We build measuring cells for large blades and castings, in which people now carry an optical scanner round the work by hand. We need a six-axis industrial robot arm on a linear floor track, complete with a scanning head.

1. Volume: 300 sets a year.
2. Payload 60 kg, with its centre of mass up to 180 mm in front of the tool flange. Flange to ISO 9409-1-100-6-M8.
3. The wrist centre reaches at least 1.8 m from the arm's upright axis, in every direction round it.
4. Working travel along the track at least 1.7 m. The track, with everything that moves along its side, stays within a floor strip of 4.7 x 1.3 m. The concrete floor is level within ±5 mm.
5. Speeds: track at least 1.3 m/s, the arm's three main axes 90°/s, the three wrist axes 220°/s.
6. Repeatability ±0.1 mm at the flange with the track at rest, and ±0.3 mm for the track's own position.
7. If power fails, every axis holds its load. If the control fails at full track speed, the carriage stops before it reaches the track's end.
8. Our cabinet stands beside the track. It takes three-phase 400 V and contains the drives and the stop circuit. The head needs 24 V, Ethernet and air at 6 bar. All lines must follow every axis through its whole range.
9. The robot puts down and picks up the scanning head by itself.
10. Indoor use in grinding dust, two shifts a day. Wearing parts are changed on site.
11. No single lift on site above 800 kg. The arm is carried by a truck with forks of up to 160 x 60 mm.
12. The maker is a machine builder with its own foundry, plate shop and machining. It has no gear grinder. Motors, gear units and other standard parts may be bought.

---

**What the stretched arm asks for**

The worst static case is the arm held out level with 60 kg on it. I choose 350 mm from the upright axis A1 to the shoulder A2, a link of 850, and a forearm of 820 offset by 145. The wrist centre then reaches 350 + 850 + √(820² + 145²) = 2,033 mm.

My mass estimates are 100 kg for the link, 135 for the forearm with its equipment and 35 for the wrist. About A2 that gives 9.81 × (100 × 0.43 + 135 × 0.95 + 35 × 1.55 + 60 × 2.03) = 3.4 kNm. About A1 it tilts the carriage with some 4.9 kNm. These two figures size most of what follows.

**Holding the carriage down**

The arm, carriage and load weigh about 1,140 kg, or 11.2 kN. The roller lines are 623 mm apart, so 4.9 kNm moves 7.9 kN from one rail to the other. Only 5.6 kN rests on each, so the far side lifts. Each of the four legs therefore has one roller above the rail and one below. Four more rollers run on the rails' inner edges.

Recirculating-ball guides would also hold the lift. They need two rails parallel within hundredths over 4 m, and they run in grinding dust. I prefer sealed 80 mm track rollers on flat rails of hardened C45, 100 x 40. The lower and side rollers sit on eccentric pins and are set one by one. Felt wipers clean the rails at the four corners.

For the drive I consider a ball screw. With 40 mm lead it must turn at 1,950 rpm for 1.3 m/s. A 40 mm shaft held firmly at both ends over 2.5 m whirls at about 1,750 rpm. One of 50 mm with 50 mm lead would do, at 1,560 of 2,200 rpm, but grinding dust would get in among its balls, so it loses. I take a module 4 rack and a 25-tooth pinion behind a 10:1 right-angle gearbox. At 1.5 m/s the motor turns at 2,865 rpm. Its 22 Nm, which its 5 kW allow up to some 2,170 rpm, give 22 × 10 × 0.85 / 0.05 = 3.7 kN.

Without a gear grinder, the pinion's teeth stay as hobbed and hardened. The rack's flanks are flat, so they can be ground. I allow 0.2 mm of backlash, set with an eccentric ring round the gearbox's spigot.

The beam is welded from S235 plate. In one piece it would weigh about 920 kg without its rails, so I split it into two sections joined by pins and fishplates. Both rails and the middle rack bridge that joint. The beam stands on eight M20 levelling screws, which can raise it by 8 mm.

**Castings and main axes**

At 300 a year, hollow shapes with many seats suit sand casting. Carriage, base, column and link arm are ductile iron. The link is about 203 x 208 in the middle with a 10 mm wall, and A2's peak of 9.2 kNm stresses that section to about 20 MPa. Stiffness decides there: aluminium of the same section would bend about 2.4 times as far. Forearm and wrist castings are A356, since their mass acts at the longest lever.

The link stands beside the forearm, not in line with it. Its inner side begins 156 mm from the centre plane and the forearm's rear end, with its motor plate, reaches about 110, so that end swings past it.

A1 to A3 have bought cycloidal reducers whose own bearings carry the joints. After 15 % loss:

- A1: 22 × 152 × 0.85 = 2.8 kNm.
- A2: 22 × 200 × 0.85 = 3.7 kNm, against the 3.4 needed.
- A3: 12 × 153 × 0.85 = 1.6 kNm, against about 1.1.

A1 turns ±185°, more than a full circle, so a fixed stop can't work. A sliding stop trails in a slot of the column, and a tooth on the base pushes it to either end. At 160 mm radius the drive's peak of 7 kNm presses with 44 kN. Hollow aluminium blocks bear that, crush in a runaway and are then renewed.

**Getting three drives into a slim wrist**

Motors in the wrist would make short drives. But three of 5.5 kg, moved from 0.29 m behind the elbow to 0.6 m in front, add 16.5 × 9.81 × 0.89 = 144 Nm at A2, nearly half of its margin. I put them behind the elbow and drive through three concentric shafts. Spiral mitre gears and two belts take A5 and A6 round the corner.

Strain-wave units end each train. With 30 % loss A5 has 3.6 × 100 × 0.7 = 252 Nm, and I rate it at 240. The payload needs 60 × 9.81 × 0.35 = 206 Nm, and the wrist's own nose some 10 more. A4 sees the same load and is rated at 250.

The long A6 shaft sets its own limit. With the 80:1 reducer alone it would turn at 4,290 rpm for 322°/s, and I estimate that it whirls near 4,100. A 44:30 step-up belt in the wrist brings it down to 2,930 rpm. A6 still gives 3.6 × 54.5 × 0.7 = 137 Nm.

**Lines that follow every axis**

An energy chain of R300 carries eight lines to the carriage; its radius is over 11 times the thickest cable. Inside the base's drum, two loops wind round the pedestal for A1. The cables of A3 to A6 then pass through the link, and the tool's lines run outside it. On the forearm a sprung slider draws back up to 150 mm of conduit. A rotary feed-through keeps hoses from winding round A6. A pneumatic changer with spring contacts lets the robot drop its head. The head weighs about 19 kg with feed-through and valves.

**Putting it together**

The beam is pinned, levelled and anchored, then gets its rails and racks, and its feet are grouted. The carriage runs on from one end. Base, A1 reducer, column, A2 and link follow, then the forearm. The wrist is built on a bench, because its gears need spacers and its belts need setting. It slides into the forearm with its three shafts, and the rear belts and motors close the train. Each of the arm's six axes has a gauge cartridge for zeroing. A1's lies in the plane of the column's underside, where only half of its thread would have metal round it, so a boss reaches 12 mm lower there and surrounds it. Wipers, buffers and conduits can be changed on site; the wrist belts need their pulleys drawn first.

**Check against the brief**

- Volume: to be tested; 300 sets mean 1,200 large iron castings a year for the foundry.
- Payload: not shown yet; A2 has 3.7 kNm for 3.4, A5 240 Nm for about 216. The masses are estimates, and must be worked out from the finished parts. If they grow by more than an eighth, A2 needs a larger motor.
- Flange: met, six M8 on 100 mm, with a 63 mm recess and an 8 mm pin hole.
- Reach and full circle: met, 2,033 mm for 1,800, and ±185°.
- Travel: met, 1.95 m for 1.7 between the overtravel switches.
- Floor strip: met, about 4.25 x 1.08 m of 4.7 x 1.3 with the chain at its furthest.
- Floor level: met; each foot can go up by 8 mm, and down by 5 with 7 left for grout.
- Speeds: met by gearing, 1.5 m/s for 1.3; 128, 102 and 128°/s for 90; 260, 245 and 322°/s for 220. Lifting the stretched arm with full load at 90°/s asks 6.3 kW of A2's 5 kW motor for a moment. That stays open until the motor's data show 20 Nm at 3,000 rpm for so long; otherwise A2 needs a larger one.
- Repeatability: to be tested, for arm and track. The track should approach its positions from one side.
- Holding: met by the brakes; A2's holds 36 × 200 = 7.2 kNm for 3.4, A3's 20 × 153 = 3.1 for 1.1, and those of A4 and A5 6 × 100 = 600 Nm for 216. The wrist brakes act through belts, so a broken belt frees its axis, and the load can swing down on someone teaching the robot. So the manual has these belts changed every 4,000 hours, about a year of two shifts, and keeps everyone out of the load's swing during teaching. That the belts last well beyond those hours is to be tested. Rules don't remove the hazard: it stays open until A4 and A5 have a brake on the joint's side of their belts.
- Runaway on the track: to be tested. The brake gives 36 × 10 / 0.05 = 7.2 kN, so 1,140 kg stops in 180 mm after 75 of delay. There are 300. The motor's rotor is left out here and must be added before release: 0.0075 kg m² would use up the rest.
- Lines and supply: 400 V, 24 V, Ethernet and air are met. Following every axis through its whole range is to be tested: the conduit loops at A3 to A5 flex more than is usual at the ends of travel, and I count them as wearing parts. Their tightest bends must be worked out first, and the loops lengthened if need be.
- Head exchange: met by the changer; the stand for the parked head belongs to the cell.
- Dust, two shifts and changing the wrist belts on site: to be tested, once the lives of rollers, gears and reducers are worked out. Changing wipers, buffers and conduits: met.
- Lifts: met, with the arm at an estimated 665 kg of 800. The fork pockets are 184 x 84 inside, for forks of 160 x 60.
- No gear grinder: met; the pinion isn't ground, the rack's flanks are flat, and the other gears are bought.

Two other weak spots remain. The stop posts of A2 and A3 bear the drives' peak and a run at teaching speed, but must be renewed after a harder crash. Whether they and their sockets stop the arm at full speed and load must still be worked out. The three dowel holes of A1's stop and zero blocks have to be finished at assembly, through the reducer's flange.

design.py (build123d, millimetres) builds the pieces and their assembly, and ends with product, the parts list, where each made piece names the folder of its shop programs. Its other words: bodies: what moves as one, the first standing still; joins: how the copies of a body hold; joints: a tree, each at 0 in the pose drawn; stops: copies that meet at the end of a range; couples: gears, screws, belts and cables; followers: pushed along until they touch; springs: their two ends; order: each copy with the way it comes from, and how far; show: about six seconds of the product at work; stands: false if it is held, hung or bolted down; mounted: what a wall, door or bench holds; pushed: stays until it is moved on; part_of: the larger machine; yearly: how many are made in a year; spec: the ratings, loads, sizes and flows of such a product; drives: what moves each axis; tools: tool points with their payload; harnesses: wires and cables with their ends, holds and runs, cut to length. Part 1 of 6:

FILE: design.py
"""Six-axis industrial arm for 60 kg on a roller-guided floor track, with a scanning head."""
import math
from bisect import bisect
from collections import defaultdict
from contextlib import contextmanager
from functools import cache
from itertools import accumulate
from typing import NamedTuple

from build123d import *


# ---------------------------------------------------------------- Axes
BASE_HEIGHT = 620  # base face above the floor
SHOULDER_X, SHOULDER_Z = 350, 815
LINK_LENGTH = 850
ELBOW_OFFSET, FOREARM_LENGTH = 145, 820
FLANGE_DISTANCE = 170
# Angles count from an upright link and a level forearm: the controller's A2 is 90 less, its A3 90 more.
POSE = {"A1": 6, "A2": 0, "A3": 47, "A4": -95, "A5": -80, "A6": 45}
RANGE = {"A1": (-185, 185), "A2": (-45, 125), "A3": (-210, 68), "A4": (-350, 350), "A5": (-119, 119), "A6": (-350, 350)}

# Each link's frame has X forward, Y to the robot's left and Z up.
FLOOR = Location()
CARRIAGE = Pos(0, 0, BASE_HEIGHT)
BASE = CARRIAGE * Rot(0, 0, -90)
COLUMN = BASE * Rot(0, 0, POSE["A1"])
LINK = COLUMN * Pos(SHOULDER_X, 0, SHOULDER_Z) * Rot(0, POSE["A2"], 0)
ARM = LINK * Pos(0, 0, LINK_LENGTH) * Rot(0, POSE["A3"], 0)
WRIST = ARM * Pos(FOREARM_LENGTH, 0, ELBOW_OFFSET) * Rot(POSE["A4"], 0, 0)
SWING = WRIST * Rot(0, POSE["A5"], 0)
TOOL = SWING * Pos(FLANGE_DISTANCE, 0, 0) * Rot(POSE["A6"], 0, 0)

# ---------------------------------------------------------------- Shop sizes
STOCK = 3  # on the machined faces of castings
GRINDING = 0.15  # left on a diameter for grinding
DRAFT = 2
PRESS = 0.02  # interference of a pressed pin
BEARING_FIT = 0.011  # a seat for a bearing or a keyed hub is so much over size (k6), a bore for a bearing so much under (N7)
SLIP = 0.04  # clearance of a spigot, taken off the spigot
LEAD_IN = 0.6
SKIM = 12
THREAD_PITCH = {3: 0.5, 4: 0.7, 5: 0.8, 6: 1, 8: 1.25, 10: 1.5, 12: 1.75, 16: 2, 20: 2.5}
TAP_DRILL = {3: 2.5, 4: 3.3, 5: 4.2, 6: 5, 8: 6.8, 10: 8.5, 12: 10.2, 16: 14, 20: 17.5}
CLEAR = {3: 3.4, 4: 4.5, 5: 5.5, 6: 6.6, 8: 9, 10: 11, 12: 13.5, 16: 17.5, 20: 22}
UP = (Align.CENTER, Align.CENTER, Align.MIN)
SIDES = (-1, 1)
CENTRE = ((0, 0),)


# ---------------------------------------------------------------- Features
def facing(way, x=0, y=0, z=0):
    """The plane through a point that looks along "+X" to "-Z". Its own x is Y on an X face, else X."""
    normal = [(1 if way[0] == "+" else -1) * (axis == way[1]) for axis in "XYZ"]
    return Plane((x, y, z), (0, 1, 0) if way[1] == "X" else (1, 0, 0), normal)


def radial(radius, angle, z):
    """The plane that touches an upright cylinder, with its own x level."""
    return Plane((*polar(radius, angle), z), (*polar(1, angle + 90), 0), (*polar(1, angle), 0))


def polar(radius, angle):
    return radius * math.cos(math.radians(angle)), radius * math.sin(math.radians(angle))


def ring(diameter, count, start=0):
    return [polar(diameter / 2, start + 360 * k / count) for k in range(count)]


def corners(length, width):
    return [(i * length / 2, j * width / 2) for i in SIDES for j in SIDES]


def pair(distance):
    return [(i * distance / 2, 0) for i in SIDES]


class Cut(NamedTuple):
    """A machined feature at each of its spots on a plane, from top to bottom along the plane's normal."""
    kind: str
    name: str
    on: Plane
    size: object  # a diameter, or (length, width, corner radius)
    top: float
    bottom: float
    spots: list
    cored: float = 0  # the diameter that is open already


def faced(name, on, size, stock=STOCK + 1, spots=CENTRE, cored=0):
    return Cut("pocket", name, on, size, stock, 0, spots, cored)


def skimmed(name, on, length, height, spots=CENTRE):
    """Upright faces along the plane's x, cut by the side of a mill that passes SKIM from each spot."""
    return Cut("pocket", name, on, (length, 2 * SKIM, SKIM - 1), height, 0, spots, length)


def sunk(name, on, size, depth, spots=CENTRE, cored=0):
    return Cut("pocket", name, on, size, 0, -depth, spots, cored)


def seat(name, on, diameter, depth, spots=CENTRE, cored=0):
    """A bore to IT7 with a lead-in."""
    return Cut("seat", name, on, diameter, 0, -depth, spots, cored)


def drilled(name, on, diameter, depth, spots=CENTRE, above=0):
    return Cut("drill", name, on, diameter, above, -depth, spots)


def reamed(name, on, diameter, depth, spots=CENTRE):
    return Cut("ream", name, on, diameter, 0, -depth, spots)


def tapped(name, on, thread, depth, spots=CENTRE, above=0):
    return Cut("tap", name, on, thread, above, -depth, spots)


NOTCH = 5


def zero_notch(on):
    """A 90 degree cone, whose lowest point the zeroing probe finds."""
    return Cut("notch", "zero notch", on, 2, 0, -3, CENTRE)


def pilot(cut):
    """Diameter and bottom of the hole that is drilled for a hole feature."""
    if cut.kind == "tap":
        return TAP_DRILL[cut.size], cut.bottom - 2 * THREAD_PITCH[cut.size]
    return cut.size - 0.15 * (cut.kind == "ream"), cut.bottom


def turned(profile, on=Plane.XY):
    """The solid of a half section of (radius, height) points, revolved about the plane's normal."""
    with BuildPart() as piece:
        with BuildSketch(Plane.XZ):
            with BuildLine():
                Polyline(*profile, close=True)
            make_face()
        revolve(axis=Axis.Z)
    return piece.part.solid().moved(on.location)


def stepped(outside, inside=(), edge=0.5):
    """Half section of a turned piece from rising (diameter, from, to) steps, with chamfers on its outer corners."""
    bore = [(d / 2, z) for d, *ends in inside for z in ends] or [(0, outside[0][1]), (0, outside[-1][2])]
    points = [Vector(p) for p in [(d / 2, z) for d, *ends in outside for z in ends] + bore[::-1]]
    profile = []
    for before, at, after in zip(points[-1:] + points, points, points[1:] + points[:1]):
        come, go = at - before, after - at
        broken = edge and at.X and come.cross(go).Z > 0 and min(come.length, go.length) > 2.5 * edge
        profile += [at - come.normalized() * edge, at + go.normalized() * edge] if broken else [at]
    return [(p.X, p.Y) for p in profile]


def outline(size, grow=0):
    """A circle or a rounded rectangle."""
    with BuildSketch() as shape:
        if isinstance(size, tuple):
            RectangleRounded(size[0] + 2 * grow, size[1] + 2 * grow, size[2] + grow)
        else:
            Circle(size / 2 + grow)
    return shape.face()


def boss(on, size, depth, draft=DRAFT, edge=0):
    """A boss whose face lies on the plane and that widens behind it by the draft; edge rounds its rim."""
    root = outline(size, depth * math.tan(math.radians(draft))).moved(Pos(0, 0, -depth))
    with BuildPart() as lump:
        extrude(root, amount=depth, taper=draft)
        if edge:
            fillet(lump.faces().sort_by(Axis.Z)[-1].edges(), edge)
    return lump.part.solid().moved(on.location)


def prism(on, size, depth):
    return boss(on, size, depth, 0)


def cutter(cut):
    """What a feature takes away at one spot."""
    if cut.kind == "pocket":
        return prism(Plane.XY.offset(cut.top), cut.size, cut.top - cut.bottom)
    r = cut.size / 2
    cone = {"seat": LEAD_IN, "notch": NOTCH / 2 - r}.get(cut.kind)
    wall = [(r + cone, 0), (r, -cone)] if cone else [(r, cut.top)]
    drill, floor = pilot(cut)
    below = [(drill / 2, cut.bottom), (drill / 2, floor)] if floor < cut.bottom else []
    return turned([(0, cut.top), *wall, (r, cut.bottom), *below, (0, floor)])


def machine(cuts):
    """Cuts the features out of the part that is being built."""
    for cut in cuts:
        tool = cutter(cut)
        add([tool.moved(cut.on.location * Pos(*spot)) for spot in cut.spots], mode=Mode.SUBTRACT, clean=False)


def machined(blank, cuts, cores=()):
    """A blank or a casting's skin, less its cores and its machined features."""
    with BuildPart() as piece:
        add(blank, clean=False)
        for core in cores:
            add(core, mode=Mode.SUBTRACT, clean=False)
        machine(cuts)
    return piece.part


def plate(flat, thickness, cuts=()):
    with BuildPart() as piece:
        extrude(flat, amount=thickness, dir=(0, 0, 1))
        machine(cuts)
    return piece.part


def holed(size, *holes):
    """A flat of that outline with (size, spots) openings."""
    blank, openings = outline(size), [outline(hole).moved(Pos(*spot)) for hole, spots in holes for spot in spots]
    with BuildSketch() as flat:
        add(blank)
        if openings:
            add(openings, mode=Mode.SUBTRACT)
    return flat.face()


class Folded(NamedTuple):
    """A sheet on z = 0, centred along x, with a leg folded up at y = width and, for a channel, at y = 0 too."""
    length: float
    width: float
    height: float
    thickness: float
    floor_holes: list = ()  # (diameter, [(x, y), ...])
    leg_holes: list = ()  # (diameter, [(x, z), ...])
    channel: bool = False

    @property
    def radius(self):
        return 1.5 * self.thickness


def folded(sheet):
    t, w, h = sheet.thickness, sheet.width, sheet.height
    near = [(t, t), (t, h), (0, h)] if sheet.channel else [(0, t)]
    with BuildPart() as piece:
        with BuildSketch(Plane.YZ) as profile:
            Polygon((0, 0), (w, 0), (w, h), (w - t, h), (w - t, t), *near, align=None)
            for height, radius in ((t, sheet.radius), (0, sheet.radius + t)):
                fillet([v for v in profile.vertices() if abs(v.Y - height) < 0.01 and (sheet.channel or v.X > w - t - 0.01)], radius)
        extrude(amount=sheet.length / 2, both=True)
        machine([drilled("floor", facing("+Z", z=t), d, t, spots) for d, spots in sheet.floor_holes])
        machine([drilled("leg", facing("-Y", y=w - t), d, t, spots) for d, spots in sheet.leg_holes])
    return piece.part


# ---------------------------------------------------------------- Sculpted bodies
def cross_section(x, y0, y1, z0, z1, power, slope, points=16):
    """The outline across X at x, widest at z = 0. power: 2 is an ellipse, 6 nearly square. Both halves lean in by slope."""
    y, half, halves = (y0 + y1) / 2, (y1 - y0) / 2, []
    for high in (z1, z0):
        lean = min(slope * abs(high), 0.6 * half)
        turns = [k * math.pi / 200 for k in range(201)]
        rise = [math.sin(t) ** (2 / power) if 0 < k < 200 else 0 for k, t in enumerate(turns)]
        fine = [complex(y + (half - lean * r) * math.copysign(abs(math.cos(t)) ** (2 / power), math.cos(t)), high * r) for t, r in zip(turns, rise)]
        run = [0, *accumulate(abs(b - a) for a, b in zip(fine, fine[1:]))]
        spots = [(bisect(run, s) - 1, s) for s in (run[-1] * k / points for k in range(1, points))]
        through = [fine[0], *(fine[i] + (fine[i + 1] - fine[i]) * (s - run[i]) / (run[i + 1] - run[i]) for i, s in spots), fine[-1]]
        ways = [Vector(0, -lean, way * high).normalized() * (run[-1] / points) for way in (1, -1)]
        halves.append(Edge.make_spline([Vector(x, p.real, p.imag) for p in through], ways, parameters=list(range(points + 1)), scale=False))
    return Wire(halves)


def barrel_end(row, depth, tip):
    """Rows that close a body as a barrel about Y; tip is its (y0, y1) at the very end."""
    x, y0, y1, z0, z1, power = row
    out = []
    for f in (0.12, 0.2, 0.3, 0.4, 0.5, 0.6, 0.7, 0.8, 0.87, 0.93, 0.97, 0.99):
        along = math.sqrt(1 - f * f)
        out.append((x + depth * along, y0 + (tip[0] - y0) * along, y1 + (tip[1] - y1) * along, z0 * f, z1 * f, power))
    return out if depth < 0 else out[::-1]


def evened(rows, count):
    """Rows at even steps, on curves that pass through the given ones and never overshoot them."""
    steps = [math.hypot(b[0] - a[0], max(abs(v - u) for u, v in zip(a[1:5], b[1:5]))) for a, b in zip(rows, rows[1:])]
    rates = [[(v - u) / h for u, v in zip(a, b)] for a, b, h in zip(rows, rows[1:], steps)]
    slopes = [rates[0], *([2 * p * q / (p + q) if p * q > 0 else 0 for p, q in zip(a, b)] for a, b in zip(rates, rates[1:])), rates[-1]]
    out = []
    for i in range(count):
        s, k = i * sum(steps) / (count - 1), 0
        while k < len(steps) - 1 and s > steps[k]:
            s, k = s - steps[k], k + 1
        t, h = s / steps[k], steps[k]
        out.append([(1 + 2 * t) * (1 - t) ** 2 * a + t * (1 - t) ** 2 * h * p + t * t * (3 - 2 * t) * b + t * t * (t - 1) * h * q
                    for a, b, p, q in zip(rows[k], rows[k + 1], slopes[k], slopes[k + 1])])
    return out


def sculpted(rows, wall=0, at=Plane.XY, count=20):
    """A smooth solid along X through rows (x, y0, y1, z0, z1, power), drafted from z = 0; with wall, the room inside it."""
    def slope(some, k, i):
        a, b = some[max(k - 1, 0)], some[min(k + 1, len(some) - 1)]
        return (b[i] - a[i]) / (b[0] - a[0])

    rows = [(r[0], *(r[i] + wall * math.hypot(1, slope(rows, k, i)) * (1 if i % 2 else -1) for i in range(1, 5)), r[5]) for k, r in enumerate(rows)]
    rows = evened(rows, count)
    steep = [min(math.hypot(1, max(abs(slope(rows, k, 1)), abs(slope(rows, k, 2)))), 4) for k in range(count)]
    return Solid.make_loft([at * cross_section(*r, math.tan(math.radians(1.5)) * s) for r, s in zip(rows, steep)])


# ---------------------------------------------------------------- Standard parts
CAP_HEAD = {3: (5.5, 2.5), 4: (7, 3), 5: (8.5, 4), 6: (10, 5), 8: (13, 6), 10: (16, 8), 12: (18, 10), 16: (24, 14)}  # ISO 4762, class 12.9: head, key
HEX_HEAD = {8: (13, 5.3), 10: (16, 6.4), 12: (18, 7.5), 16: (24, 10), 20: (30, 12.5)}  # ISO 4017: across flats, height
WASHERS = {12: (13.5, 44, 4), 16: (17.5, 56, 5)}  # DIN 440: bore, outside, thickness
CORD, GROOVE = 3, (4, 2.4)  # O-rings, and the width and depth of their grooves


def make_cap_screw(thread, length):
    head, key = CAP_HEAD[thread]
    with BuildPart() as screw:
        add(turned(stepped([(thread, -length, 0), (head, 0, thread)], edge=0)))
        with BuildSketch(Plane.XY.offset(thread)):
            RegularPolygon(key / 2, 6, major_radius=False)
        extrude(amount=-0.55 * thread, mode=Mode.SUBTRACT)
    return screw.part


def make_hex_bolt(thread, length):
    flats, height = HEX_HEAD[thread]
    with BuildPart() as bolt:
        with BuildSketch():
            RegularPolygon(flats / 2, 6, major_radius=False)
        extrude(amount=height)
        add(prism(Plane.XY, thread, length))
    return bolt.part


def make_set_screw(thread, length):
    with BuildPart() as screw:
        add(prism(Plane.XY, thread, length))
        with BuildSketch():
            RegularPolygon(thread / 4, 6, major_radius=False)
        extrude(amount=-0.4 * thread, mode=Mode.SUBTRACT)
    return screw.part


def make_o_ring(bore):
    with BuildPart() as o_ring:
        Torus((bore + CORD) / 2, CORD / 2)
    return o_ring.part


def make_floor_anchor(thread, grip):
    """Stud and nut. The length that is bonded into the concrete is left out"""
    with BuildPart() as anchor:
        add([make_hex_bolt(thread, grip), prism(facing("+Z", z=thread), thread, thread)])
    return anchor.part


def make_ring(bore, outside, width):
    """A bush, spacer, seal or cap; with no bore, a pin."""
    return machined(turned(stepped([(outside, 0, width)], [(bore, 0, width)], 0)), [])


BEARINGS = {"6001": (12, 28, 8), "6002": (15, 32, 9), "6805": (25, 37, 7), "6906": (30, 47, 9), "6007": (35, 62, 14), "6814": (70, 90, 10)}  # bore, outside, width
OPEN_BEARINGS = ("6002", "6805")  # next to a mitre gear they have no seals, so that the oil passes through them to the lip behind
NEEDLES = (15, 21, 16)  # HK 1516
SEALS = {15: (21, 3), 18: (28, 6), 27: (37, 7), 30: (40, 7), 70: (85, 6)}  # DIN 3760 by shaft: outside, width
SPACERS = {15: 21, 25: 30}  # outside by bore
# Groove, thickness, width: DIN 471 by shaft; in the bore of 37 a snap ring SB 37, which has no lugs and so clears the spacer that turns inside it by 1.8
CIRCLIPS = {15: (14.3, 1, 2.2), 25: (23.9, 1.2, 3), 30: (28.6, 1.5, 3.5), 35: (33, 1.5, 3.9), 37: (38.2, 1.5, 2.3)}
CIRCLIP_LUGS = {15: (3.6, 1.7), 25: (4.4, 2), 30: (5, 2), 35: (5.6, 2.5)}  # height, hole
CIRCLIP_PLAY = 0.1


def make_bearing_ring(number, inner):
    """The balls are drawn as one ring"""
    bore, outside, width = BEARINGS[number]
    land, track, rim = (bore + share * (outside - bore) + (0 if inner else 0.1) for share in (0.34, 0.6, 0.68))
    edge, shield = (width / 4, 0) if inner else (width / 4 - 0.05, 0.4)
    race = [(land, shield, edge), (track, edge, width - edge), (land, width - edge, width - shield)]
    steps = (race, [(bore, 0, width)]) if inner else ([(outside, 0, width)], [(rim, 0, shield), *race, (rim, width - shield, width)])
    return machined(turned(stepped(*steps, 0)), [])


def bearing_seat(name, on, number, spots=CENTRE, cored=0):
    _, outside, width = BEARINGS[number]
    return seat(name, on, outside - BEARING_FIT, width, spots, cored)


def make_needle_bearing():
    """Cup, cage and needles are drawn as one ring"""
    bore, outside, width = NEEDLES
    return make_ring(bore + 0.03, outside, width)


def make_shaft_seal(shaft):
    """Its back lies on z = 0, and its lip looks up to the oil."""
    outside, width = SEALS[shaft]
    r, rim, h = shaft / 2, outside / 2 + 0.1, (outside - shaft) / 2
    lip = [(r + 0.45 * h, 0.3 * width), (r + 0.4 * h, 0.9 * width), (r - 0.05 * h, 0.7 * width), (r + 0.15 * h, 0)]
    return machined(turned([(rim, 0), (rim, width), (rim - 0.25 * h, width), (rim - 0.25 * h, 0.3 * width), *lip]), [])


def make_circlip(size):
    """As it sits in its groove."""
    (floor, thickness, width), (lug, hole) = CIRCLIPS[size], CIRCLIP_LUGS[size]
    with BuildPart() as circlip:
        with BuildSketch():
            Circle(floor / 2 + lug)
            Rectangle(size / 5 + 4 * hole, size, align=(Align.CENTER, Align.MAX), mode=Mode.INTERSECT)
            with Locations((0, 0.2 * width)):
                Circle(floor / 2 + 0.8 * width)
            Circle(floor / 2, mode=Mode.SUBTRACT)
            Rectangle(size / 5, size, align=(Align.CENTER, Align.MAX), mode=Mode.SUBTRACT)
            with Locations(*((x, -math.sqrt(((floor + lug) / 2) ** 2 - x ** 2)) for x, _ in pair(size / 5 + 2 * hole))):
                Circle(hole / 2, mode=Mode.SUBTRACT)
        extrude(amount=thickness)
    return circlip.part


def make_snap_ring(bore):
    floor, thickness, width = CIRCLIPS[bore]
    with BuildPart() as snap_ring:
        with BuildSketch():
            Circle(floor / 2)
            Circle(floor / 2 - width, mode=Mode.SUBTRACT)
            Rectangle(bore / 4, bore, align=(Align.CENTER, Align.MAX), mode=Mode.SUBTRACT)
        extrude(amount=thickness)
    return snap_ring.part


PULLER_THREADS = {8: (5, 8), 12: (6, 12)}  # ISO 8735 by diameter: thread, its depth


def make_pull_dowel(diameter, length):
    """Ground to m6."""
    return machined(turned(stepped([(diameter + 0.012, 0, length)])), [tapped("puller", facing("+Z", z=length), *PULLER_THREADS[diameter])])


DIAMOND_FLANK = 30


def make_diamond_pin(diameter, length, head_length, play, land, pulled=False):
    """Its head points down, and the two lands look along y. The shank is ground to p6."""
    head, slope = diameter - play, math.tan(math.radians(DIAMOND_FLANK))
    waist = land + slope * math.sqrt(head ** 2 - land ** 2)
    with BuildPart() as pin:
        add(turned(stepped([(head, 0, head_length), (diameter + PRESS, head_length, length)])))
        with BuildSketch():
            Circle(diameter)
            Polygon((waist / 2, 0), (0, waist / slope / 2), (-waist / 2, 0), (0, -waist / slope / 2), align=None, mode=Mode.SUBTRACT)
        extrude(amount=head_length, mode=Mode.SUBTRACT)
        if pulled:
            machine([tapped("puller", facing("+Z", z=length), *PULLER_THREADS[diameter])])
    return pin.part


KEY_LENGTH = 14
# By shaft: width, height, depth in the shaft. Solid shafts take the DIN 6885 key of their size; the thin tubes of 25 to 35 take a low 6 x 4, for which their hubs are ordered
KEYS = {14: (5, 5, 3), 15: (5, 5, 3), 19: (6, 6, 3.5), 25: (6, 4, 2.5), 30: (6, 4, 2.5), 32: (10, 8, 5), 35: (6, 4, 2.5), 40: (12, 8, 5)}


def key_top(shaft):
    return shaft / 2 + KEYS[shaft][1] - KEYS[shaft][2]


def make_key(shaft):
    with BuildPart() as key:
        with BuildSketch():
            SlotOverall(KEY_LENGTH, KEYS[shaft][0], rotation=90)
        extrude(amount=KEYS[shaft][1])
    return key.part


def keyed(shaft, low, high, play=0):
    """A length of shaft with its key toward +x; with play over the key, the bore that takes it."""
    with BuildPart() as piece:
        with BuildSketch(Plane.XY.offset(low)):
            Circle((shaft if play else shaft + BEARING_FIT) / 2)
            Rectangle(key_top(shaft) + play, KEYS[shaft][0], align=(Align.MIN, Align.CENTER))
        extrude(amount=high - low)
    return piece.part


KEY_PLAY = 0.3
TRACK_BUFFER = (100, 100, 16, 18)  # diameter, height, stud, its length
# An axis stop is a steel post in a socket, with a polyurethane sleeve. It holds the drive's peak torque and a run at teaching speed, and is renewed after a harder crash
POST, POST_SOCKET, POST_GRIP, STOP_SLEEVE = 40, 40, 74, (50, 50)
STOP_POST = stepped([(POST - SLIP, -POST_SOCKET, STOP_SLEEVE[1])], [(0, -POST_SOCKET, POST_GRIP - POST_SOCKET), (20, POST_GRIP - POST_SOCKET, STOP_SLEEVE[1])], 1)
POST_HOLE = drilled("screw hole", facing("+Z", z=POST_GRIP - POST_SOCKET), CLEAR[10], POST_GRIP)


def stop_seats(on, spots):
    return [seat("stop posts", on, POST, POST_SOCKET, spots), tapped("stop screws", on.offset(-POST_SOCKET), 10, 19, spots)]


def make_stop_post():
    return machined(turned(STOP_POST), [POST_HOLE])


def make_buffer(diameter, height, stud, length):
    with BuildPart() as buffer:
        Cylinder(diameter / 2, height, align=UP)
        fillet(buffer.edges().sort_by(Axis.Z)[-1], diameter / 10)
        add(prism(Plane.XY, stud, length))
    return buffer.part


# Zeroing: the probe is screwed into a cartridge in place of its plug. Its feeler passes through the reamed bore to a notch on the neighbouring link
GAUGE_THREAD, GAUGE_RELIEF, GAUGE_HEAD, GAUGE_FLATS = (12, 12), (9.4, -3, 0), (17, 12), 14  # thread and length; diameter, from and to; diameter and height
GAUGE = stepped([(GAUGE_THREAD[0], -GAUGE_THREAD[1], 0), (GAUGE_HEAD[0], 0, GAUGE_HEAD[1])], edge=1)
PROBE_THREAD = tapped("probe", facing("+Z", z=GAUGE_HEAD[1]), 8, 8)
GAUGE_DRILLING = [PROBE_THREAD, reamed("feeler guide", facing("-Z", z=-GAUGE_THREAD[1]), 4, 15)]
GAUGE_SPANNER = sunk("spanner flats", PROBE_THREAD.on, (8, 20, 3), 7, pair(GAUGE_FLATS + 8))
ZERO_POST, ZERO_POST_LENGTH, ZERO_POST_FOOT = 16, 62, 16  # carries the notch of A2 or A3 across the reducer
ZERO_POST_NOTCH = zero_notch(facing("+Z", z=ZERO_POST_LENGTH))
GAUGE_BAR, GAUGE_SPAN = (64, 20, 12), 44  # carries the cartridge of A4 or A6 over the joint
GAUGE_BAR_TOP = facing("+Z", GAUGE_SPAN, 0, GAUGE_BAR[2])
GAUGE_BAR_DRILLING = [tapped("gauge cartridge", GAUGE_BAR_TOP, GAUGE_THREAD[0], GAUGE_BAR[2]), drilled("screw hole", facing("+Z", z=GAUGE_BAR[2]), CLEAR[6], GAUGE_BAR[2])]


def groove(inner, outer, low, high):
    return turned([(inner, low), (outer, low), (outer, high), (inner, high)])


def make_gauge_cartridge():
    floor, low, high = GAUGE_RELIEF
    return machined(turned(GAUGE), [*GAUGE_DRILLING, GAUGE_SPANNER], [groove(floor / 2, GAUGE_THREAD[0] / 2, low, high)])


def make_gauge_plug():
    return machined(turned(stepped([(PROBE_THREAD.size, -5, 0), (13, 0, 2)], edge=0)), [])


def zero_post_profile(stock=0):
    return stepped([(ZERO_POST + 2 * PRESS + stock, -ZERO_POST_FOOT, ZERO_POST_LENGTH)], edge=1)


def make_zero_post():
    return machined(turned(zero_post_profile()), [ZERO_POST_NOTCH])


def zero_post_seat(on, stock):
    return [faced("zero post seat", on, ZERO_POST + 10, stock), seat("zero post", on, ZERO_POST, ZERO_POST_FOOT)]


def make_gauge_bracket():
    with BuildPart() as bracket:
        with Locations((GAUGE_SPAN / 2, 0)):
            Box(*GAUGE_BAR, align=UP)
        machine(GAUGE_BAR_DRILLING)
    return bracket.part


def gauge_bracket_seat(on):
    """A groove that keeps the bracket in line, and the thread for its screw."""
    length, width, _ = GAUGE_BAR
    return [faced("gauge bracket groove", on, (length + 12, width + SLIP, 5), 5, [(GAUGE_SPAN / 2, 0)]), tapped("gauge bracket screw", on, 6, 10)]


def gauge_hole(on, wall=GAUGE_THREAD[1] + 1):
    return tapped("gauge cartridge", on, GAUGE_THREAD[0], wall)


GROMMETS = {44: 44, 52: 22}  # hole: length
OIL_PLUG = (16, 10)  # thread, length


def make_grommet(hole):
    return make_ring(hole - 8, hole + 1, GROMMETS[hole])


def oil_port(on, depth, stock=6, spots=CENTRE):
    return [faced("oil plug seat", on, 26, stock, spots), drilled("oil way", on, TAP_DRILL[OIL_PLUG[0]], depth, spots), tapped("oil plug", on, OIL_PLUG[0], 14, spots)]


def make_oil_plug():
    with BuildPart() as plug:
        add(turned(stepped([(OIL_PLUG[0], -OIL_PLUG[1], 0), (21, 0, 3)])))
        with BuildSketch(Plane.XY.offset(3)):
            RegularPolygon(4, 6, major_radius=False)
        extrude(amount=-7, mode=Mode.SUBTRACT)
    return plug.part


# ---------------------------------------------------------------- Belts, pulleys and bevel gears
BELT_PITCH, BELT_WIDTH, PULLEY_TEETH, PULLEY_WIDTH = 5, 15, 32, 20  # HTD 5M
BELT_BACK, BELT_LAND = 1.2, 0.57  # outside and inside the pitch line
IDLER, IDLER_THROW, IDLER_RECESS = 32, 5, 7
BEVEL_MODULE, BEVEL_TEETH, BEVEL_FRONT, BEVEL_BACK = 2, 30, 20, 40  # its two faces, from the apex
SPIRAL, LEFT_HAND, RIGHT_HAND = 20, -1, 1  # at this spiral angle the thrust always points away from the apex


def make_belt_tensioner(height):
    """A roller on an eccentric post, turned against the belt and clamped by its screw. Drawn in one piece"""
    with BuildPart() as tensioner:
        Cylinder(7, height, align=UP)
        add(prism(facing("+Z", IDLER_THROW, 0, height), IDLER, PULLEY_WIDTH))
        machine([drilled("screw", facing("+Z", z=height), CLEAR[6], height), sunk("head", facing("+Z", z=height), 11, IDLER_RECESS)])
    return tensioner.part


def pitch_radius(teeth):
    return teeth * BELT_PITCH / (2 * math.pi)


def make_pulley(bore, flanged=True, teeth=PULLEY_TEETH, turn=0):
    """turn: from the keyway to a groove."""
    tip = pitch_radius(teeth) - BELT_LAND
    with BuildPart() as pulley:
        with BuildSketch():
            Circle(tip)
            with PolarLocations(tip, teeth, turn):
                Polygon((0.3, 1.9), (-2.2, 1.1), (-2.2, -1.1), (0.3, -1.9), align=None, mode=Mode.SUBTRACT)
        extrude(amount=PULLEY_WIDTH)
        if flanged:
            with Locations((0, 0, 0), (0, 0, PULLEY_WIDTH - 1.5)):
                Cylinder(pitch_radius(teeth) + 2.5, 1.5, align=UP)
        add(keyed(bore, 0, PULLEY_WIDTH, KEY_PLAY), mode=Mode.SUBTRACT)
    return pulley.part


class Course:
    """A belt's pitch line, clockwise round (centre, radius) wheels; a roller on its back has a negative radius. The first wheel has a groove at the angle turn."""

    def __init__(self, wheels, turn=0):
        runs = [(far - centre, r - far_r) for (centre, r), (far, far_r) in zip(wheels, wheels[1:] + wheels[:1])]
        normals = [math.degrees(math.atan2(way.Y, way.X) + math.acos(less / way.length)) for way, less in runs]
        self.legs = [(centre, r, normals[k - 1], r * math.radians((normals[k - 1] - normals[k]) % math.copysign(360, r)), math.sqrt(way.length ** 2 - less ** 2))
                     for k, ((centre, r), (way, less)) in enumerate(zip(wheels, runs))]  # wheel, the angle at which the belt meets it, wrap, straight
        self.length = sum(wrap + straight for *_, wrap, straight in self.legs)
        self.first_tooth = wheels[0][1] * math.radians(normals[-1] - turn)

    def point(self, s, out=0):
        """So far along from the first tooth, and so far outside the pitch line."""
        s = (s + self.first_tooth) % self.length
        for centre, r, met, wrap, straight in self.legs:
            if s <= wrap + straight:
                break
            s -= wrap + straight
        angle = met - math.degrees(min(s, wrap) / r)
        return centre + polar(r + out, angle) + polar(max(s - wrap, 0), angle - 90)

    @property
    def teeth(self):
        return [k * BELT_PITCH for k in range(round(self.length / BELT_PITCH))]


def make_belt(course):
    tooth = ((-1.6, 0), (-0.8, 1.9), (0.8, 1.9), (1.6, 0))
    inside = [course.point(middle + s, -BELT_LAND - depth) for middle in course.teeth for s, depth in tooth]
    arcs = [[centre + polar(r + BELT_BACK, met - share * math.degrees(wrap / r)) for share in (1, 0.5, 0)] for centre, r, met, wrap, _ in course.legs[::-1]]
    with BuildPart() as belt:
        with BuildSketch(Plane.XY.offset((PULLEY_WIDTH - BELT_WIDTH) / 2)):
            with BuildLine():
                for arc, following in zip(arcs, arcs[1:] + arcs[:1]):
                    ThreePointArc(*arc)
                    Line(arc[-1], following[0])
            make_face()
            add(Face(Wire.make_polygon(inside[::-1])), mode=Mode.SUBTRACT)
        extrude(amount=BELT_WIDTH, dir=(0, 0, 1))
    return belt.part


def make_bevel_gear(bore, hand):
    """A spiral mitre gear with its apex at the origin and a gap over the keyway."""
    r, m = BEVEL_MODULE * BEVEL_TEETH / 2, BEVEL_MODULE / math.sqrt(2)
    toe = BEVEL_FRONT / (r - m)
    blank = turned([(0, BEVEL_FRONT), (toe * (r + m), BEVEL_FRONT), (r + m, r - m), (r - 3 * m, r + 3 * m), (20, r + 3 * m), (20, BEVEL_BACK), (0, BEVEL_BACK)])
    flank = ((-1.25, 0.5), (0, 0.86), (1.2, 1.42))  # height and half width of a gap, in modules
    gap = [Vector(r + h * m, side * w * BEVEL_MODULE, r - h * m) for side in SIDES for h, w in flank[::side]]
    twist = hand * math.degrees(math.tan(math.radians(SPIRAL)) * math.sqrt(2))
    space = Solid.make_loft([Rot(0, 0, twist * math.log(f)) * Wire.make_polygon([p * f for p in gap]) for f in (0.55, 0.7, 0.87, 1.05)])
    with BuildPart() as gear:
        add(blank)
        with PolarLocations(0, BEVEL_TEETH):
            add(space, mode=Mode.SUBTRACT)
        add(keyed(bore, 0, BEVEL_BACK, KEY_PLAY), mode=Mode.SUBTRACT)
    return gear.part


# ---------------------------------------------------------------- Servomotors: flange face on z = 0, shaft down, sockets on +y
class Motor(NamedTuple):
    sold_as: str
    frame: float
    length: float
    spigot: float  # spigot and bolt circle to IEC 60072
    bolt_circle: float
    screw: int
    flange: float
    shaft: int
    shaft_length: float
    socket_way: tuple  # where its swivelling sockets point
    kg: float

    @property
    def holes(self):
        return ring(self.bolt_circle, 4, 45)

    @property
    def elbows(self):
        """The corners of the angled power and resolver sockets."""
        return [Vector(x, self.frame / 2 + 24, self.length - back) for x, back in ((15, 66), (-15, 26))]


SOCKET_REACH, MOTOR_HOLE = 28, {6: 7, 10: 11, 12: 14}
# The motors are chosen for the loads
MAIN_MOTOR = Motor("AC servomotor 400 V 5 kW, 22 N m, 14 A, to 4500 rpm, with 24 V brake 36 N m and resolver", 190, 245, 180, 215, 12, 16, 32, 58, (1, 0, 0), 27)
ELBOW_MOTOR = Motor("AC servomotor 400 V 3.3 kW, 12 N m, 8 A, to 4500 rpm, with 24 V brake 20 N m and resolver", 155, 195, 130, 165, 10, 14, 32, 58, (1, 0, 0), 15)
WRIST_MOTOR = Motor("AC servomotor 400 V 1.3 kW, 3.6 N m, 3 A, to 6000 rpm, with 24 V brake 6 N m and resolver", 100, 180, 80, 100, 6, 10, 19, 55, (0, 0, -1), 5.5)


def rotor_steps(motor, gap=0):
    """Shaft, magnets, brake disc and resolver."""
    stack = ((0, 0.14), (0.5, 0.58), (0, 0.68), (0.55, 0.72), (0, 0.82), (0.3, 0.92))  # diameter of the frame, end of the length
    ends = [0, *(end * motor.length for _, end in stack)]
    grown = [z + gap * (-1 if k % 2 else 1) * bool(k) for k, z in enumerate(ends)]
    return [(d * motor.frame + gap if d else motor.shaft + gap / 10, a, b) for (d, _), a, b in zip(stack, grown, grown[1:])]


def make_motor_stator(motor):
    w, cap = motor.frame, motor.length - 48
    room = turned(stepped(rotor_steps(motor, 1), edge=0))
    with BuildPart() as stator:
        for low, high, side, corner in ((0, motor.flange, w, 0.07), (motor.flange, cap - 36, w - 6, 0.12), (cap - 36, cap, w, 0.12), (cap, motor.length - 5, 0.86 * w, 0.2)):
            with BuildSketch(Plane.XY.offset(low)) as frame:
                Rectangle(side, side)
                chamfer(frame.vertices(), corner * w)
                if low:  # flutes, through which the key reaches the flange screws
                    with PolarLocations(motor.bolt_circle / 2 + w / 2, 4, 45):
                        SlotCenterToCenter(w, 2.2 * motor.screw, mode=Mode.SUBTRACT)
            extrude(amount=high - low)
        add(prism(facing("+Z", z=motor.length), 0.26 * w, 6))
        add(turned(stepped([(motor.spigot - SLIP, -3, 0)], [(motor.shaft + 8, -3, 0)], 0)))
        for elbow in motor.elbows:
            add(prism(facing("+Y", *(elbow + (0, 14, 0))), (28, 28, 6), 56))
            mouth = Plane(elbow + Vector(motor.socket_way) * SOCKET_REACH, z_dir=motor.socket_way)
            add(prism(mouth, 23, SOCKET_REACH))  # M23
        add(room, mode=Mode.SUBTRACT)
        machine([drilled("flange", facing("+Z", z=motor.flange), MOTOR_HOLE[motor.screw], motor.flange, motor.holes)])
        end, cover_screws = facing("+Z", z=motor.length - 5), ring(0.76 * w, 4, 45)
        machine([sunk("cover screws", end, 9, 4, cover_screws)])
        add([make_cap_screw(4, 1).moved(end.location * Pos(*at, -4)) for at in cover_screws])
    return stator.part


def make_motor_rotor(motor):
    with BuildPart() as rotor:
        add(turned(stepped(rotor_steps(motor), edge=0)))
        add(keyed(motor.shaft, -motor.shaft_length, -6))
        add(prism(Plane.XY, motor.shaft - 1, 6))
    return rotor.part


PLUG_IN_MOTOR = WRIST_MOTOR._replace(sold_as=WRIST_MOTOR.sold_as + ", hollow shaft", shaft=28, socket_way=(-1, 0, 0))
PLUG_IN_DEPTH = 45  # the A6 shaft slides in it on its key


def make_hollow_rotor():
    return machined(turned(stepped(rotor_steps(PLUG_IN_MOTOR), edge=0)), [], [keyed(15, 0, PLUG_IN_DEPTH, KEY_PLAY)])


# ---------------------------------------------------------------- Reducers: the case's flange seats on z = 0, the hub looks up
class Reducer(NamedTuple):
    outside: float
    flange: float
    body: float
    depth: float
    case_screw: int
    case_holes: list
    hub: float
    height: float
    hub_screw: int
    hub_holes: list
    pin_holes: list = ()  # in the case's flange, between its screws

    @property
    def flange_cut(self):
        return drilled("case screws", facing("+Z", z=self.flange), CLEAR[self.case_screw], self.flange, self.case_holes)

    @property
    def hub_cut(self):
        return tapped("hub screws", facing("+Z", z=self.height), self.hub_screw, 1.6 * self.hub_screw, self.hub_holes)

    def case_steps(self, top):
        return [(self.body - SLIP, -self.depth, 0), (self.outside, 0, self.flange), (self.body, self.flange, top)]


BLOCK_DOWEL, BLOCK_DOWEL_R, A1_ZERO = (12, 60), 153, -45  # they pin A1's stop block and its zero block, which stands at that angle
LARGE_CYCLOID = Reducer(326, 25, 284, 60, 10, ring(304, 24, 7.5), 245, 65, 16, ring(148, 15), [polar(BLOCK_DOWEL_R, a) for a in (-105, -75, A1_ZERO)])
SMALL_CYCLOID = Reducer(256, 20, 216, 48, 8, ring(236, 20, 9), 186, 55, 12, ring(136, 15))
LARGE_WAVE = Reducer(172, 14, 140, 26, 6, ring(156, 12, 15), 118, 30, 8, ring(92, 10))
SMALL_WAVE = Reducer(142, 12, 112, 24, 5, ring(128, 12, 15), 94, 26, 6, ring(78, 12, 15))

# Two-stage cycloidal units: a pinion turns three cranks, on which two lobed discs orbit in a ring of pins
RING_PINS = 40
RUNNING = 0.1
HUB_RING, CASE_RING_Z = 100, -8  # O-rings in the hub's face and round the case


def case_ring(unit):
    return round(unit.body - GROOVE[1] - CORD)


class Cycloid:
    """The inside of a cycloidal reducer, in proportion to its case."""

    def __init__(self, unit):
        k, h = unit.body / LARGE_CYCLOID.body, unit.depth / LARGE_CYCLOID.depth
        self.pin_circle, self.pin, self.throw = 252 * k, 10 * k, 2 * k
        self.cranks, self.journal, self.eccentric, self.planet = ring(132 * k, 3), 24 * k, 50 * k, 106 * k
        self.posts, self.post, self.passage = ring(152 * k, 3, 60), 54 * k, 56 * k
        self.pinion, self.race = 25 * k, 212 * k
        self.planets = (-58 * h, -46 * h)
        self.bearings, self.bearing_width = (-44 * h, 22 * h), 18 * h
        self.discs, self.disc_width = (-25.6 * h, -1.8 * h), 23.4 * h
        self.seal, self.seal_width, self.seal_outside, self.seal_overlap = 44 * h, 10 * h, unit.hub + 18 * k, 3 * k


def make_cycloid_case(unit):
    c = Cycloid(unit)
    top = c.seal + c.seal_width
    with BuildPart() as case:
        add(turned(stepped(unit.case_steps(top), [(c.pin_circle, -unit.depth, c.seal), (c.seal_outside, c.seal, top)], 1)))
        with Locations((0, 0, c.discs[0])), PolarLocations(c.pin_circle / 2, RING_PINS):
            Cylinder(c.pin / 2, c.discs[1] + c.disc_width - c.discs[0], align=UP)
        add(groove(unit.body / 2 - GROOVE[1], unit.body / 2, CASE_RING_Z - GROOVE[0] / 2, CASE_RING_Z + GROOVE[0] / 2), mode=Mode.SUBTRACT)
        machine([unit.flange_cut] + [reamed("pin holes", unit.flange_cut.on, BLOCK_DOWEL[0], unit.flange, unit.pin_holes)] * bool(unit.pin_holes))
    return case.part


def make_cycloid_carrier(unit):
    c = Cycloid(unit)
    rear, front = c.bearings
    shoulder = front + c.bearing_width + RUNNING
    with BuildPart() as carrier:
        add(turned(stepped([(c.race, front, shoulder), (unit.hub - SLIP, shoulder, unit.height)], edge=1)))
        with Locations((0, 0, rear)):
            Cylinder(c.race / 2, c.bearing_width, align=UP)
            with Locations(*c.posts):
                Cylinder(c.post / 2, front - rear + 1, align=UP)
        Hole(c.passage / 2)
        add(groove((HUB_RING + CORD - GROOVE[0]) / 2, (HUB_RING + CORD + GROOVE[0]) / 2, unit.height - GROOVE[1], unit.height), mode=Mode.SUBTRACT)
        machine([drilled("cranks", facing("-Z", z=rear), c.journal + RUNNING, front + 10 - rear, c.cranks), unit.hub_cut])
    return carrier.part


def make_cycloid_crank(unit):
    c = Cycloid(unit)
    with BuildPart() as crank:
        add(turned(stepped([(c.planet, *c.planets), (c.journal, c.planets[1], c.bearings[1] + 10 - RUNNING)], edge=0)))
        with Locations((c.throw, 0, c.discs[0]), (-c.throw, 0, c.discs[1])):
            Cylinder(c.eccentric / 2, c.disc_width, align=UP)
    return crank.part


def make_cycloid_disc(unit, side):
    c = Cycloid(unit)
    count, lobes = 6 * (RING_PINS - 1), []
    for angle in (360 * k / count for k in range(count)):
        pin, wobble = Vector(polar(c.pin_circle / 2, angle)), Vector(polar(c.throw, RING_PINS * angle))
        lobes.append((pin - wobble - (pin - wobble * RING_PINS).normalized() * (c.pin / 2 + 3 * RUNNING)) * side)
    with BuildPart() as disc:
        with BuildSketch():
            add(Face(Wire([Edge.make_spline(lobes, periodic=True)])))
            Circle(c.passage / 2, mode=Mode.SUBTRACT)
            with Locations(*c.cranks):
                Circle((c.eccentric + RUNNING) / 2, mode=Mode.SUBTRACT)
            with Locations(*c.posts):
                Circle(c.post / 2 + c.throw + 1, mode=Mode.SUBTRACT)
        extrude(amount=c.disc_width)
    return disc.part


def make_main_bearing(unit):
    c = Cycloid(unit)
    return make_ring(c.race + RUNNING, c.pin_circle, c.bearing_width)


def make_output_seal(unit):
    c = Cycloid(unit)
    lip = [(unit.hub - c.seal_overlap, 0, c.seal_width / 2), (unit.hub + 1, c.seal_width / 2, c.seal_width)]
    return machined(turned(stepped([(c.seal_outside, 0, c.seal_width)], lip, 0)), [])


PINION_SET_THREAD = tapped("set screw", facing("-X", -MAIN_MOTOR.shaft / 2 - 8, 0, -32), 8, 9)


def make_input_pinion(unit, motor, length):
    """Sits on the motor's shaft, and ends so far below the motor's flange."""
    c = Cycloid(unit)
    teeth, sleeve = c.planets[1] - c.planets[0] - length, -motor.shaft_length - 6
    blank = turned(stepped([(c.pinion, -length, teeth), (c.pinion - 3, teeth, sleeve), (motor.shaft + 16, sleeve, -8)]))
    return machined(blank, [PINION_SET_THREAD], [keyed(motor.shaft, -motor.shaft_length, 0, KEY_PLAY)])


# Strain-wave units, each with a crossed-roller bearing and seals
WAVE_INPUT = 48
HUB_DOWEL, HUB_DOWELS = (8, 30, 10), pair(64)  # diameter, length and depth in the hub: they centre the A5 hub, which enters its fork sideways, and are drawn by their threads
HUB_DIAMOND = (11, 0.04, 2.5)  # the second is a diamond pin: length of its head, play, width of a land


def make_wave_case(unit):
    top = unit.height - 5
    inside = [(WAVE_INPUT + RUNNING, -unit.depth, -18), (unit.hub - 14, -18, 2), (unit.hub + RUNNING, 2, top)]
    return machined(turned(stepped(unit.case_steps(top), inside)), [unit.flange_cut])


def make_wave_hub(unit, dowelled=False):
    low = 2 + RUNNING
    dowels = drilled("dowels", unit.hub_cut.on, HUB_DOWEL[0] + PRESS, HUB_DOWEL[2] + 2, HUB_DOWELS)
    return machined(turned(stepped([(unit.hub - SLIP, low, unit.height)], [(WAVE_INPUT + RUNNING, low, unit.height)])), [unit.hub_cut] + [dowels] * dowelled)


def make_wave_generator(unit, bore, through=False):
    """Unless shafts pass through it, its bore ends blind at z = 0, and so holds the oil back."""
    steps = [(WAVE_INPUT, 1 - unit.depth, RUNNING - 18), (unit.hub - 15, RUNNING - 18, 2), (WAVE_INPUT, 2, unit.height - 2)]
    return machined(turned(stepped(steps)), [], [keyed(bore, -unit.depth, unit.height * through, KEY_PLAY)])

# ---------------------------------------------------------------- Conduit holders: foot on z = 0, conduit along y
class Holder(NamedTuple):
    bore: float
    height: float
    one_sided: bool = False  # both screws lie on one side, so that it can stand close to a wall

    @property
    def holes(self):
        return [(-self.bore / 2 - x, 0) for x in (34, 16)] if self.one_sided else pair(self.bore + 28)

    def cuts(self, on, stock=STOCK + 1):
        """Its seat and threads on a casting."""
        return [faced("holder seat", on, (self.bore + 52, 40, 11), stock), self.threads(on)]

    def threads(self, on, depth=12):
        return tapped("holder screws", on, 6, depth, self.holes)


LINE_HOLDER, LOOP_HOLDER, ARM_HOLDER = Holder(14, 14, True), Holder(39, 32), Holder(43, 36)
TALL_HOLDER, DRESS_HOLDER, LINK_HOLDER = Holder(43, 70), Holder(56, 46), Holder(56, 70)
TALL_GUIDE, LINK_GUIDE = Holder(62, 70), Holder(74, 70)  # the conduits slide and turn in these
OUTLET = Holder(40, 70)
HOLDER_FOOT, HOLDER_WIDTH = 16, 32


def make_holder(holder):
    with BuildPart() as piece:
        with BuildSketch(Plane.XZ):
            with Locations((-21 * holder.one_sided, 0)):
                Rectangle(holder.bore + 42, HOLDER_FOOT, align=(Align.CENTER, Align.MIN))
            Rectangle(holder.bore, holder.height, align=(Align.CENTER, Align.MIN))
            with Locations((0, holder.height)):
                Circle(holder.bore / 2 + min(8, holder.bore / 4))
                Circle(holder.bore / 2, mode=Mode.SUBTRACT)
        extrude(amount=HOLDER_WIDTH / 2, both=True)
        machine([drilled("foot", facing("+Z", z=HOLDER_FOOT), CLEAR[6], HOLDER_FOOT, holder.holes)])
    return piece.part


# ---------------------------------------------------------------- Track: a welded beam in two sections
RACK_MODULE, PINION_TEETH, BACKLASH = 4, 25, 0.2  # the backlash is taken off the pinion alone
RACK_PITCH = math.pi * RACK_MODULE
SCREW_PITCH = 10 * RACK_PITCH
SECTION = 16 * SCREW_PITCH
RAIL_LENGTH, RACK_LENGTH, RACKS = 2 * SECTION, 10 * SCREW_PITCH, 3  # both rails and the middle rack bridge the sections' joint
RACK_GAP = 0.4  # a rack's ends are ground so much short in all, and it is set to its neighbour's pitch with a toothed gauge
RAIL_WIDTH, RAIL_HEIGHT, RAIL_INSIDE, RAIL_SCREWS_Y, RAIL_SEAT = 100, 40, 230, 255, 440
RACK_SIDE, RACK_TIPS_Y, RACK_SCREWS_Y = 40, 105, 130
TOP_WIDTH, TOP_THICKNESS, TOP_STOCK = 560, 25, 3  # the seats are milled so deep, and leave shoulders that the rails and racks lie against
WALL_Y, WALL_THICKNESS, HEAVY_PLATE = 228, 12, 20
# Each foot stands on two levelling screws, which bear on floor plates; the gap is grouted once the rails are level
FOOT_LIFT, FLOOR_PLATE, LEVELLING_SCREW, LEVELLING_NUT = 24, (220, 100, 10), 50, 10
FOOT_TOP = FOOT_LIFT + HEAVY_PLATE
WALL_HEIGHT = RAIL_SEAT + TOP_STOCK - TOP_THICKNESS - FOOT_TOP
BEAM_MIDDLE = FOOT_TOP + WALL_HEIGHT / 2
FOOT, FOOT_SPACING, ANCHOR_SPACING = (220, 800, 10), 1400, (120, 700)
ANCHORS = corners(*ANCHOR_SPACING)
LEVELLING_THREADS = tapped("levelling screws", facing("+Z", z=HEAVY_PLATE), 20, HEAVY_PLATE, [(0, y) for y, _ in pair(ANCHOR_SPACING[1])])
END_SCREWS, SPLICE_SCREWS, SPLICE_PIN, SPLICE_PINS = corners(360, 280), corners(140, 120), (16, 40), pair(360)
SWITCH_THREAD, SWITCH_Z = 18, 250  # overtravel switches
BUFFER_Z = 555


def screw_row(length, y):
    return [((k + 0.5) * SCREW_PITCH - length / 2, y) for k in range(round(length / SCREW_PITCH))]


LIFTING_HOLE, LIFTING_HOLES = 80, [(side * SECTION / 4, -60) for side in SIDES]
TOP_SEAT = facing("+Z", z=TOP_THICKNESS - TOP_STOCK)
TOP_THREADS = tapped("rail and rack screws", TOP_SEAT, 12, TOP_THICKNESS, [s for y in (-RAIL_SCREWS_Y, RACK_SCREWS_Y, RAIL_SCREWS_Y) for s in screw_row(SECTION, y)])
SEAT_WIDTH = 56
TOP_SEATS = [faced("rail seats", TOP_SEAT, (SECTION + 30, SEAT_WIDTH, 11), TOP_STOCK, [(0, side * (RAIL_INSIDE + SEAT_WIDTH / 2)) for side in SIDES]),
             faced("rack seat", TOP_SEAT, (SECTION + 30, SEAT_WIDTH, 11), TOP_STOCK, [(0, RACK_TIPS_Y + RACK_SIDE - SEAT_WIDTH / 2)])]


def beam_top_flat():
    return holed((SECTION, TOP_WIDTH, 2), (LIFTING_HOLE, LIFTING_HOLES))


def make_beam_top():
    return plate(beam_top_flat(), TOP_THICKNESS, [*TOP_SEATS, TOP_THREADS])


WALL_THREADS = tapped("fishplate screws", facing("+Z", z=WALL_THICKNESS), 12, WALL_THICKNESS, [(x - math.copysign(SECTION / 2, x), y) for x, y in SPLICE_SCREWS])


def beam_wall_flat():
    return holed((SECTION, WALL_HEIGHT, 2))


def make_beam_wall():
    return plate(beam_wall_flat(), WALL_THICKNESS, [WALL_THREADS])


RIB_THREADS = tapped("end plate screws", facing("+Z", z=HEAVY_PLATE), 16, HEAVY_PLATE, END_SCREWS)
RIB_DRILLING = [RIB_THREADS, reamed("splice pins", RIB_THREADS.on, SPLICE_PIN[0], HEAVY_PLATE, SPLICE_PINS)]


def beam_rib_flat():
    return holed((2 * WALL_Y, WALL_HEIGHT, 15), ((280, 220, 60), CENTRE))


def make_beam_rib():
    return plate(beam_rib_flat(), HEAVY_PLATE, RIB_DRILLING)


def beam_foot_flat():
    return holed(FOOT, (CLEAR[16], ANCHORS))


def make_beam_foot():
    return plate(beam_foot_flat(), HEAVY_PLATE, [LEVELLING_THREADS])


def floor_plate_flat():
    return holed(FLOOR_PLATE, (CLEAR[16], pair(ANCHOR_SPACING[0])))


def make_floor_plate():
    return plate(floor_plate_flat(), WALL_THICKNESS)


def fishplate_flat():
    return holed((220, 180, 10), (CLEAR[12], SPLICE_SCREWS))


def make_fishplate():
    return plate(fishplate_flat(), WALL_THICKNESS)


END_PLATE = 25
END_THREAD = tapped("buffer stud", facing("+Z", z=END_PLATE), TRACK_BUFFER[2], END_PLATE, [(0, BUFFER_Z - BEAM_MIDDLE)])
EARTH_THREAD = tapped("earth stud", facing("+Z", 100, -150, END_PLATE), 8, 18)
END_DRILLING = [END_THREAD, EARTH_THREAD, drilled("screw holes", END_THREAD.on, CLEAR[16], END_PLATE, END_SCREWS)]


def end_plate_flat():
    half, top = WALL_HEIGHT / 2, BUFFER_Z - BEAM_MIDDLE + 65
    with BuildSketch() as flat:
        Polygon((-WALL_Y, -half), (WALL_Y, -half), (WALL_Y, half), (80, top), (-80, top), (-WALL_Y, half), align=None)
        fillet(flat.vertices(), 15)
    return flat.face()


def make_end_plate():
    return plate(end_plate_flat(), END_PLATE, END_DRILLING)


RAIL_Y = RAIL_INSIDE + RAIL_WIDTH / 2
RAIL_HOLES = drilled("screw holes", facing("+Z", z=RAIL_HEIGHT), CLEAR[12], RAIL_HEIGHT, screw_row(RAIL_LENGTH, RAIL_SCREWS_Y - RAIL_Y))


def make_rail():
    with BuildPart() as rail:
        Box(RAIL_LENGTH, RAIL_WIDTH, RAIL_HEIGHT, align=UP)
        machine([RAIL_HOLES])
    return rail.part


RACK_HOLES = drilled("screw holes", facing("+Z", z=RACK_SIDE), CLEAR[12], RACK_SIDE, screw_row(RACK_LENGTH, RACK_SCREWS_Y - RACK_TIPS_Y))


# The teeth of rack and pinion are induction hardened. The rack's flanks are ground after it; the pinion's are not
def make_rack():
    """Tooth tips on y = 0, a gap at each end and in the middle. Straight teeth"""
    flank = math.tan(math.radians(20)) * RACK_MODULE
    half = RACK_PITCH / 4
    with BuildPart() as rack:
        with BuildSketch():
            Rectangle(RACK_LENGTH - RACK_GAP, RACK_SIDE, align=(Align.CENTER, Align.MIN))
            with GridLocations(RACK_PITCH, 0, round(RACK_LENGTH / RACK_PITCH) + 1, 1):
                Polygon((-half - flank, 0), (half + flank, 0), (half - 1.25 * flank, 2.25 * RACK_MODULE), (1.25 * flank - half, 2.25 * RACK_MODULE), align=None, mode=Mode.SUBTRACT)
        extrude(amount=RACK_SIDE)
        machine([RACK_HOLES])
    return rack.part


PINION_R, PINION_WIDTH, PINION_BORE = RACK_MODULE * PINION_TEETH / 2, 40, 40
PINION_HUB, PINION_LENGTH, PINION_RECESS = 70, 60, (60, 16)  # the recess takes the end washer and its bolt


def spur_flat(teeth, backlash):
    """An involute gear of the rack's module, with a tooth on +x."""
    pitch = RACK_MODULE * teeth / 2
    base, root, tip = pitch * math.cos(math.radians(20)), pitch - 1.25 * RACK_MODULE, pitch + RACK_MODULE

    def half_angle(r):
        involute = [math.tan(a) - a for a in (math.radians(20), math.acos(min(base / r, 1)))]
        return math.degrees((RACK_PITCH / 2 - backlash) / (2 * pitch) + involute[0] - involute[1])

    radii = [base + (tip - base) * (k / 5) ** 1.5 for k in range(6)]
    right, left = ([polar(r, side * half_angle(r)) for r in radii] for side in SIDES)
    with BuildSketch() as tooth:
        with BuildLine():
            Spline(*right)
            ThreePointArc(right[-1], (tip, 0), left[-1])
            Spline(*left)
            Polyline(left[0], *(polar(r, side * (half_angle(base) + flare)) for side in (1, -1) for r, flare in ((root + 0.8, 0.2), (root - 0.2, 1.2))[::side]), right[0])
        make_face()
    with BuildSketch() as flat:
        Circle(root)
        with PolarLocations(0, teeth):
            add(tooth.sketch)
    return flat.face()


def make_track_pinion():
    flat = spur_flat(PINION_TEETH, BACKLASH)
    with BuildPart() as pinion:
        extrude(flat, amount=PINION_WIDTH, dir=(0, 0, 1))
        Cylinder(PINION_HUB / 2, PINION_LENGTH, align=UP)
        add(keyed(PINION_BORE, 0, PINION_LENGTH, KEY_PLAY), mode=Mode.SUBTRACT)
        add(prism(facing("-Z"), *PINION_RECESS), mode=Mode.SUBTRACT)
    return pinion.part


# A felt gear, greased through its axle, runs with the pinion and so feeds the rack
FELT_TEETH, FELT_WIDTH, FELT_AXLE, FELT_STUD, FELT_DROP = 19, 30, 12, (10, 12), 26


def make_felt_gear():
    return plate(spur_flat(FELT_TEETH, 0.2), FELT_WIDTH, [drilled("axle", facing("-Z"), FELT_AXLE + RUNNING, FELT_WIDTH)])


def make_felt_gear_axle():
    end = FELT_DROP + FELT_WIDTH + RUNNING
    with BuildPart() as axle:
        add(turned(stepped([(FELT_STUD[0], -FELT_STUD[1], 0), (22, 0, FELT_DROP - RUNNING), (FELT_AXLE, FELT_DROP - RUNNING, end), (22, end, end + 3)], edge=0)))
        add(turned(stepped([(9, 8, 16), (5, 16, 20), (6.5, 20, 24)], edge=0), facing("-X", z=16)))  # grease nipple
    return axle.part


# ---------------------------------------------------------------- Carriage: z = 0 is the robot's base face
RAIL_Z = RAIL_SEAT + RAIL_HEIGHT / 2 - BASE_HEIGHT
DECK, DECK_TOP, DECK_UNDER = (830, 770, 45), -10, -55
LEG_X, LEG_WIDTH, LEG_INSIDE, LEG_FACE, LEG_END = 305, 106, 342, 368, -262
APRON_X, APRON_END = 395, -176
SHELF, SHELF_END, SHELF_TOP, SHELF_UNDER = (484, 440, 30), -850, -48, -83
ROLLER, ROLLER_BORE, ROLLER_WIDTH, ROLLER_PLAY = 80, 35, 29, 0.03  # PWTR 3580
ROLLER_Y, PIN_SEAT = 326, 40  # outer side of a carrying roller; its pin's seat in the leg
ROLLER_HEIGHTS = [side * (RAIL_HEIGHT / 2 + ROLLER / 2 + ROLLER_PLAY) for side in SIDES]
SIDE_ROLLERS = corners(724, 2 * (RAIL_INSIDE - ROLLER_PLAY) - ROLLER)
SIDE_ROLLER_SEAT, SIDE_PIN, SIDE_PIN_DEPTH = facing("-Z", z=RAIL_Z + 22), 32, 45
DRIVE = facing("+Z", -680, RACK_TIPS_Y + RACK_MODULE - PINION_R, SHELF_TOP)
PINION_ANGLE = 90 + math.degrees(DRIVE.origin.X / PINION_R)
GEARBOX, GEARBOX_SHIFT, GEARBOX_FOOT, GEARBOX_SPIGOT = (240, 320, 240), -25, 25, 130
GEARBOX_HOLES = [(x, y + GEARBOX_SHIFT) for x, y in corners(206, 286)]
MESH_RING, MESH_THROW = 160, 0.5  # the gearbox's spigot sits in an eccentric ring, which is turned from below to set the mesh
MESH_RING_HOLES = drilled("pin spanner", facing("-Z"), 5, 8, ring(GEARBOX_SPIGOT + 13, 8))
FELT_SEAT = facing("-Z", DRIVE.origin.X - PINION_R - RACK_MODULE * FELT_TEETH / 2, DRIVE.origin.Y, -112)
STRIKER, STRIKER_Z = 110, BUFFER_Z - BASE_HEIGHT  # a pad at each end takes the buffer's whole face
CAM_SEAT, CAM_PLATE, CAM_HOLES = facing("-Y", -150, -388, -80), (130, 340, 4), pair(64)
BASE_GROUPS, BASE_BOLT_R = (0, 120, 240), 300
BASE_BOLTS = [polar(BASE_BOLT_R, group + side * 9) for group in BASE_GROUPS for side in SIDES]
# A round pin locates the base. The second is a diamond pin, whose two lands stand across the line between them and only keep it from turning
BASE_PINS, BASE_PIN, BASE_PIN_LENGTH, BASE_PIN_DEPTH = [polar(BASE_BOLT_R, group) for group in BASE_GROUPS[1:]], 16, 40, 20
BASE_DIAMOND = (22, 0.08, 4)  # length of its head, play, width of a land
ROBOT_SEAT = Plane(Rot(0, 0, -90))
CHAIN_DRIVER_SEAT, CHAIN_DRIVER_HOLES = facing("+Z", DRIVE.origin.X, 232, SHELF_TOP - 4), pair(230)

CARRIAGE_GATE = facing("+X", DECK[0] / 2 - 1.5, 0, DECK_UNDER)
LEG_FACES = [facing(way + "Y", 0, side * LEG_FACE, RAIL_Z) for way, side in zip("-+", SIDES)]
LEG_PINS = [(side * LEG_X, z) for side in SIDES for z in ROLLER_HEIGHTS]
WIPER_SCREW_Y, WIPER_SCREW_Z = 355, (-4, 22)
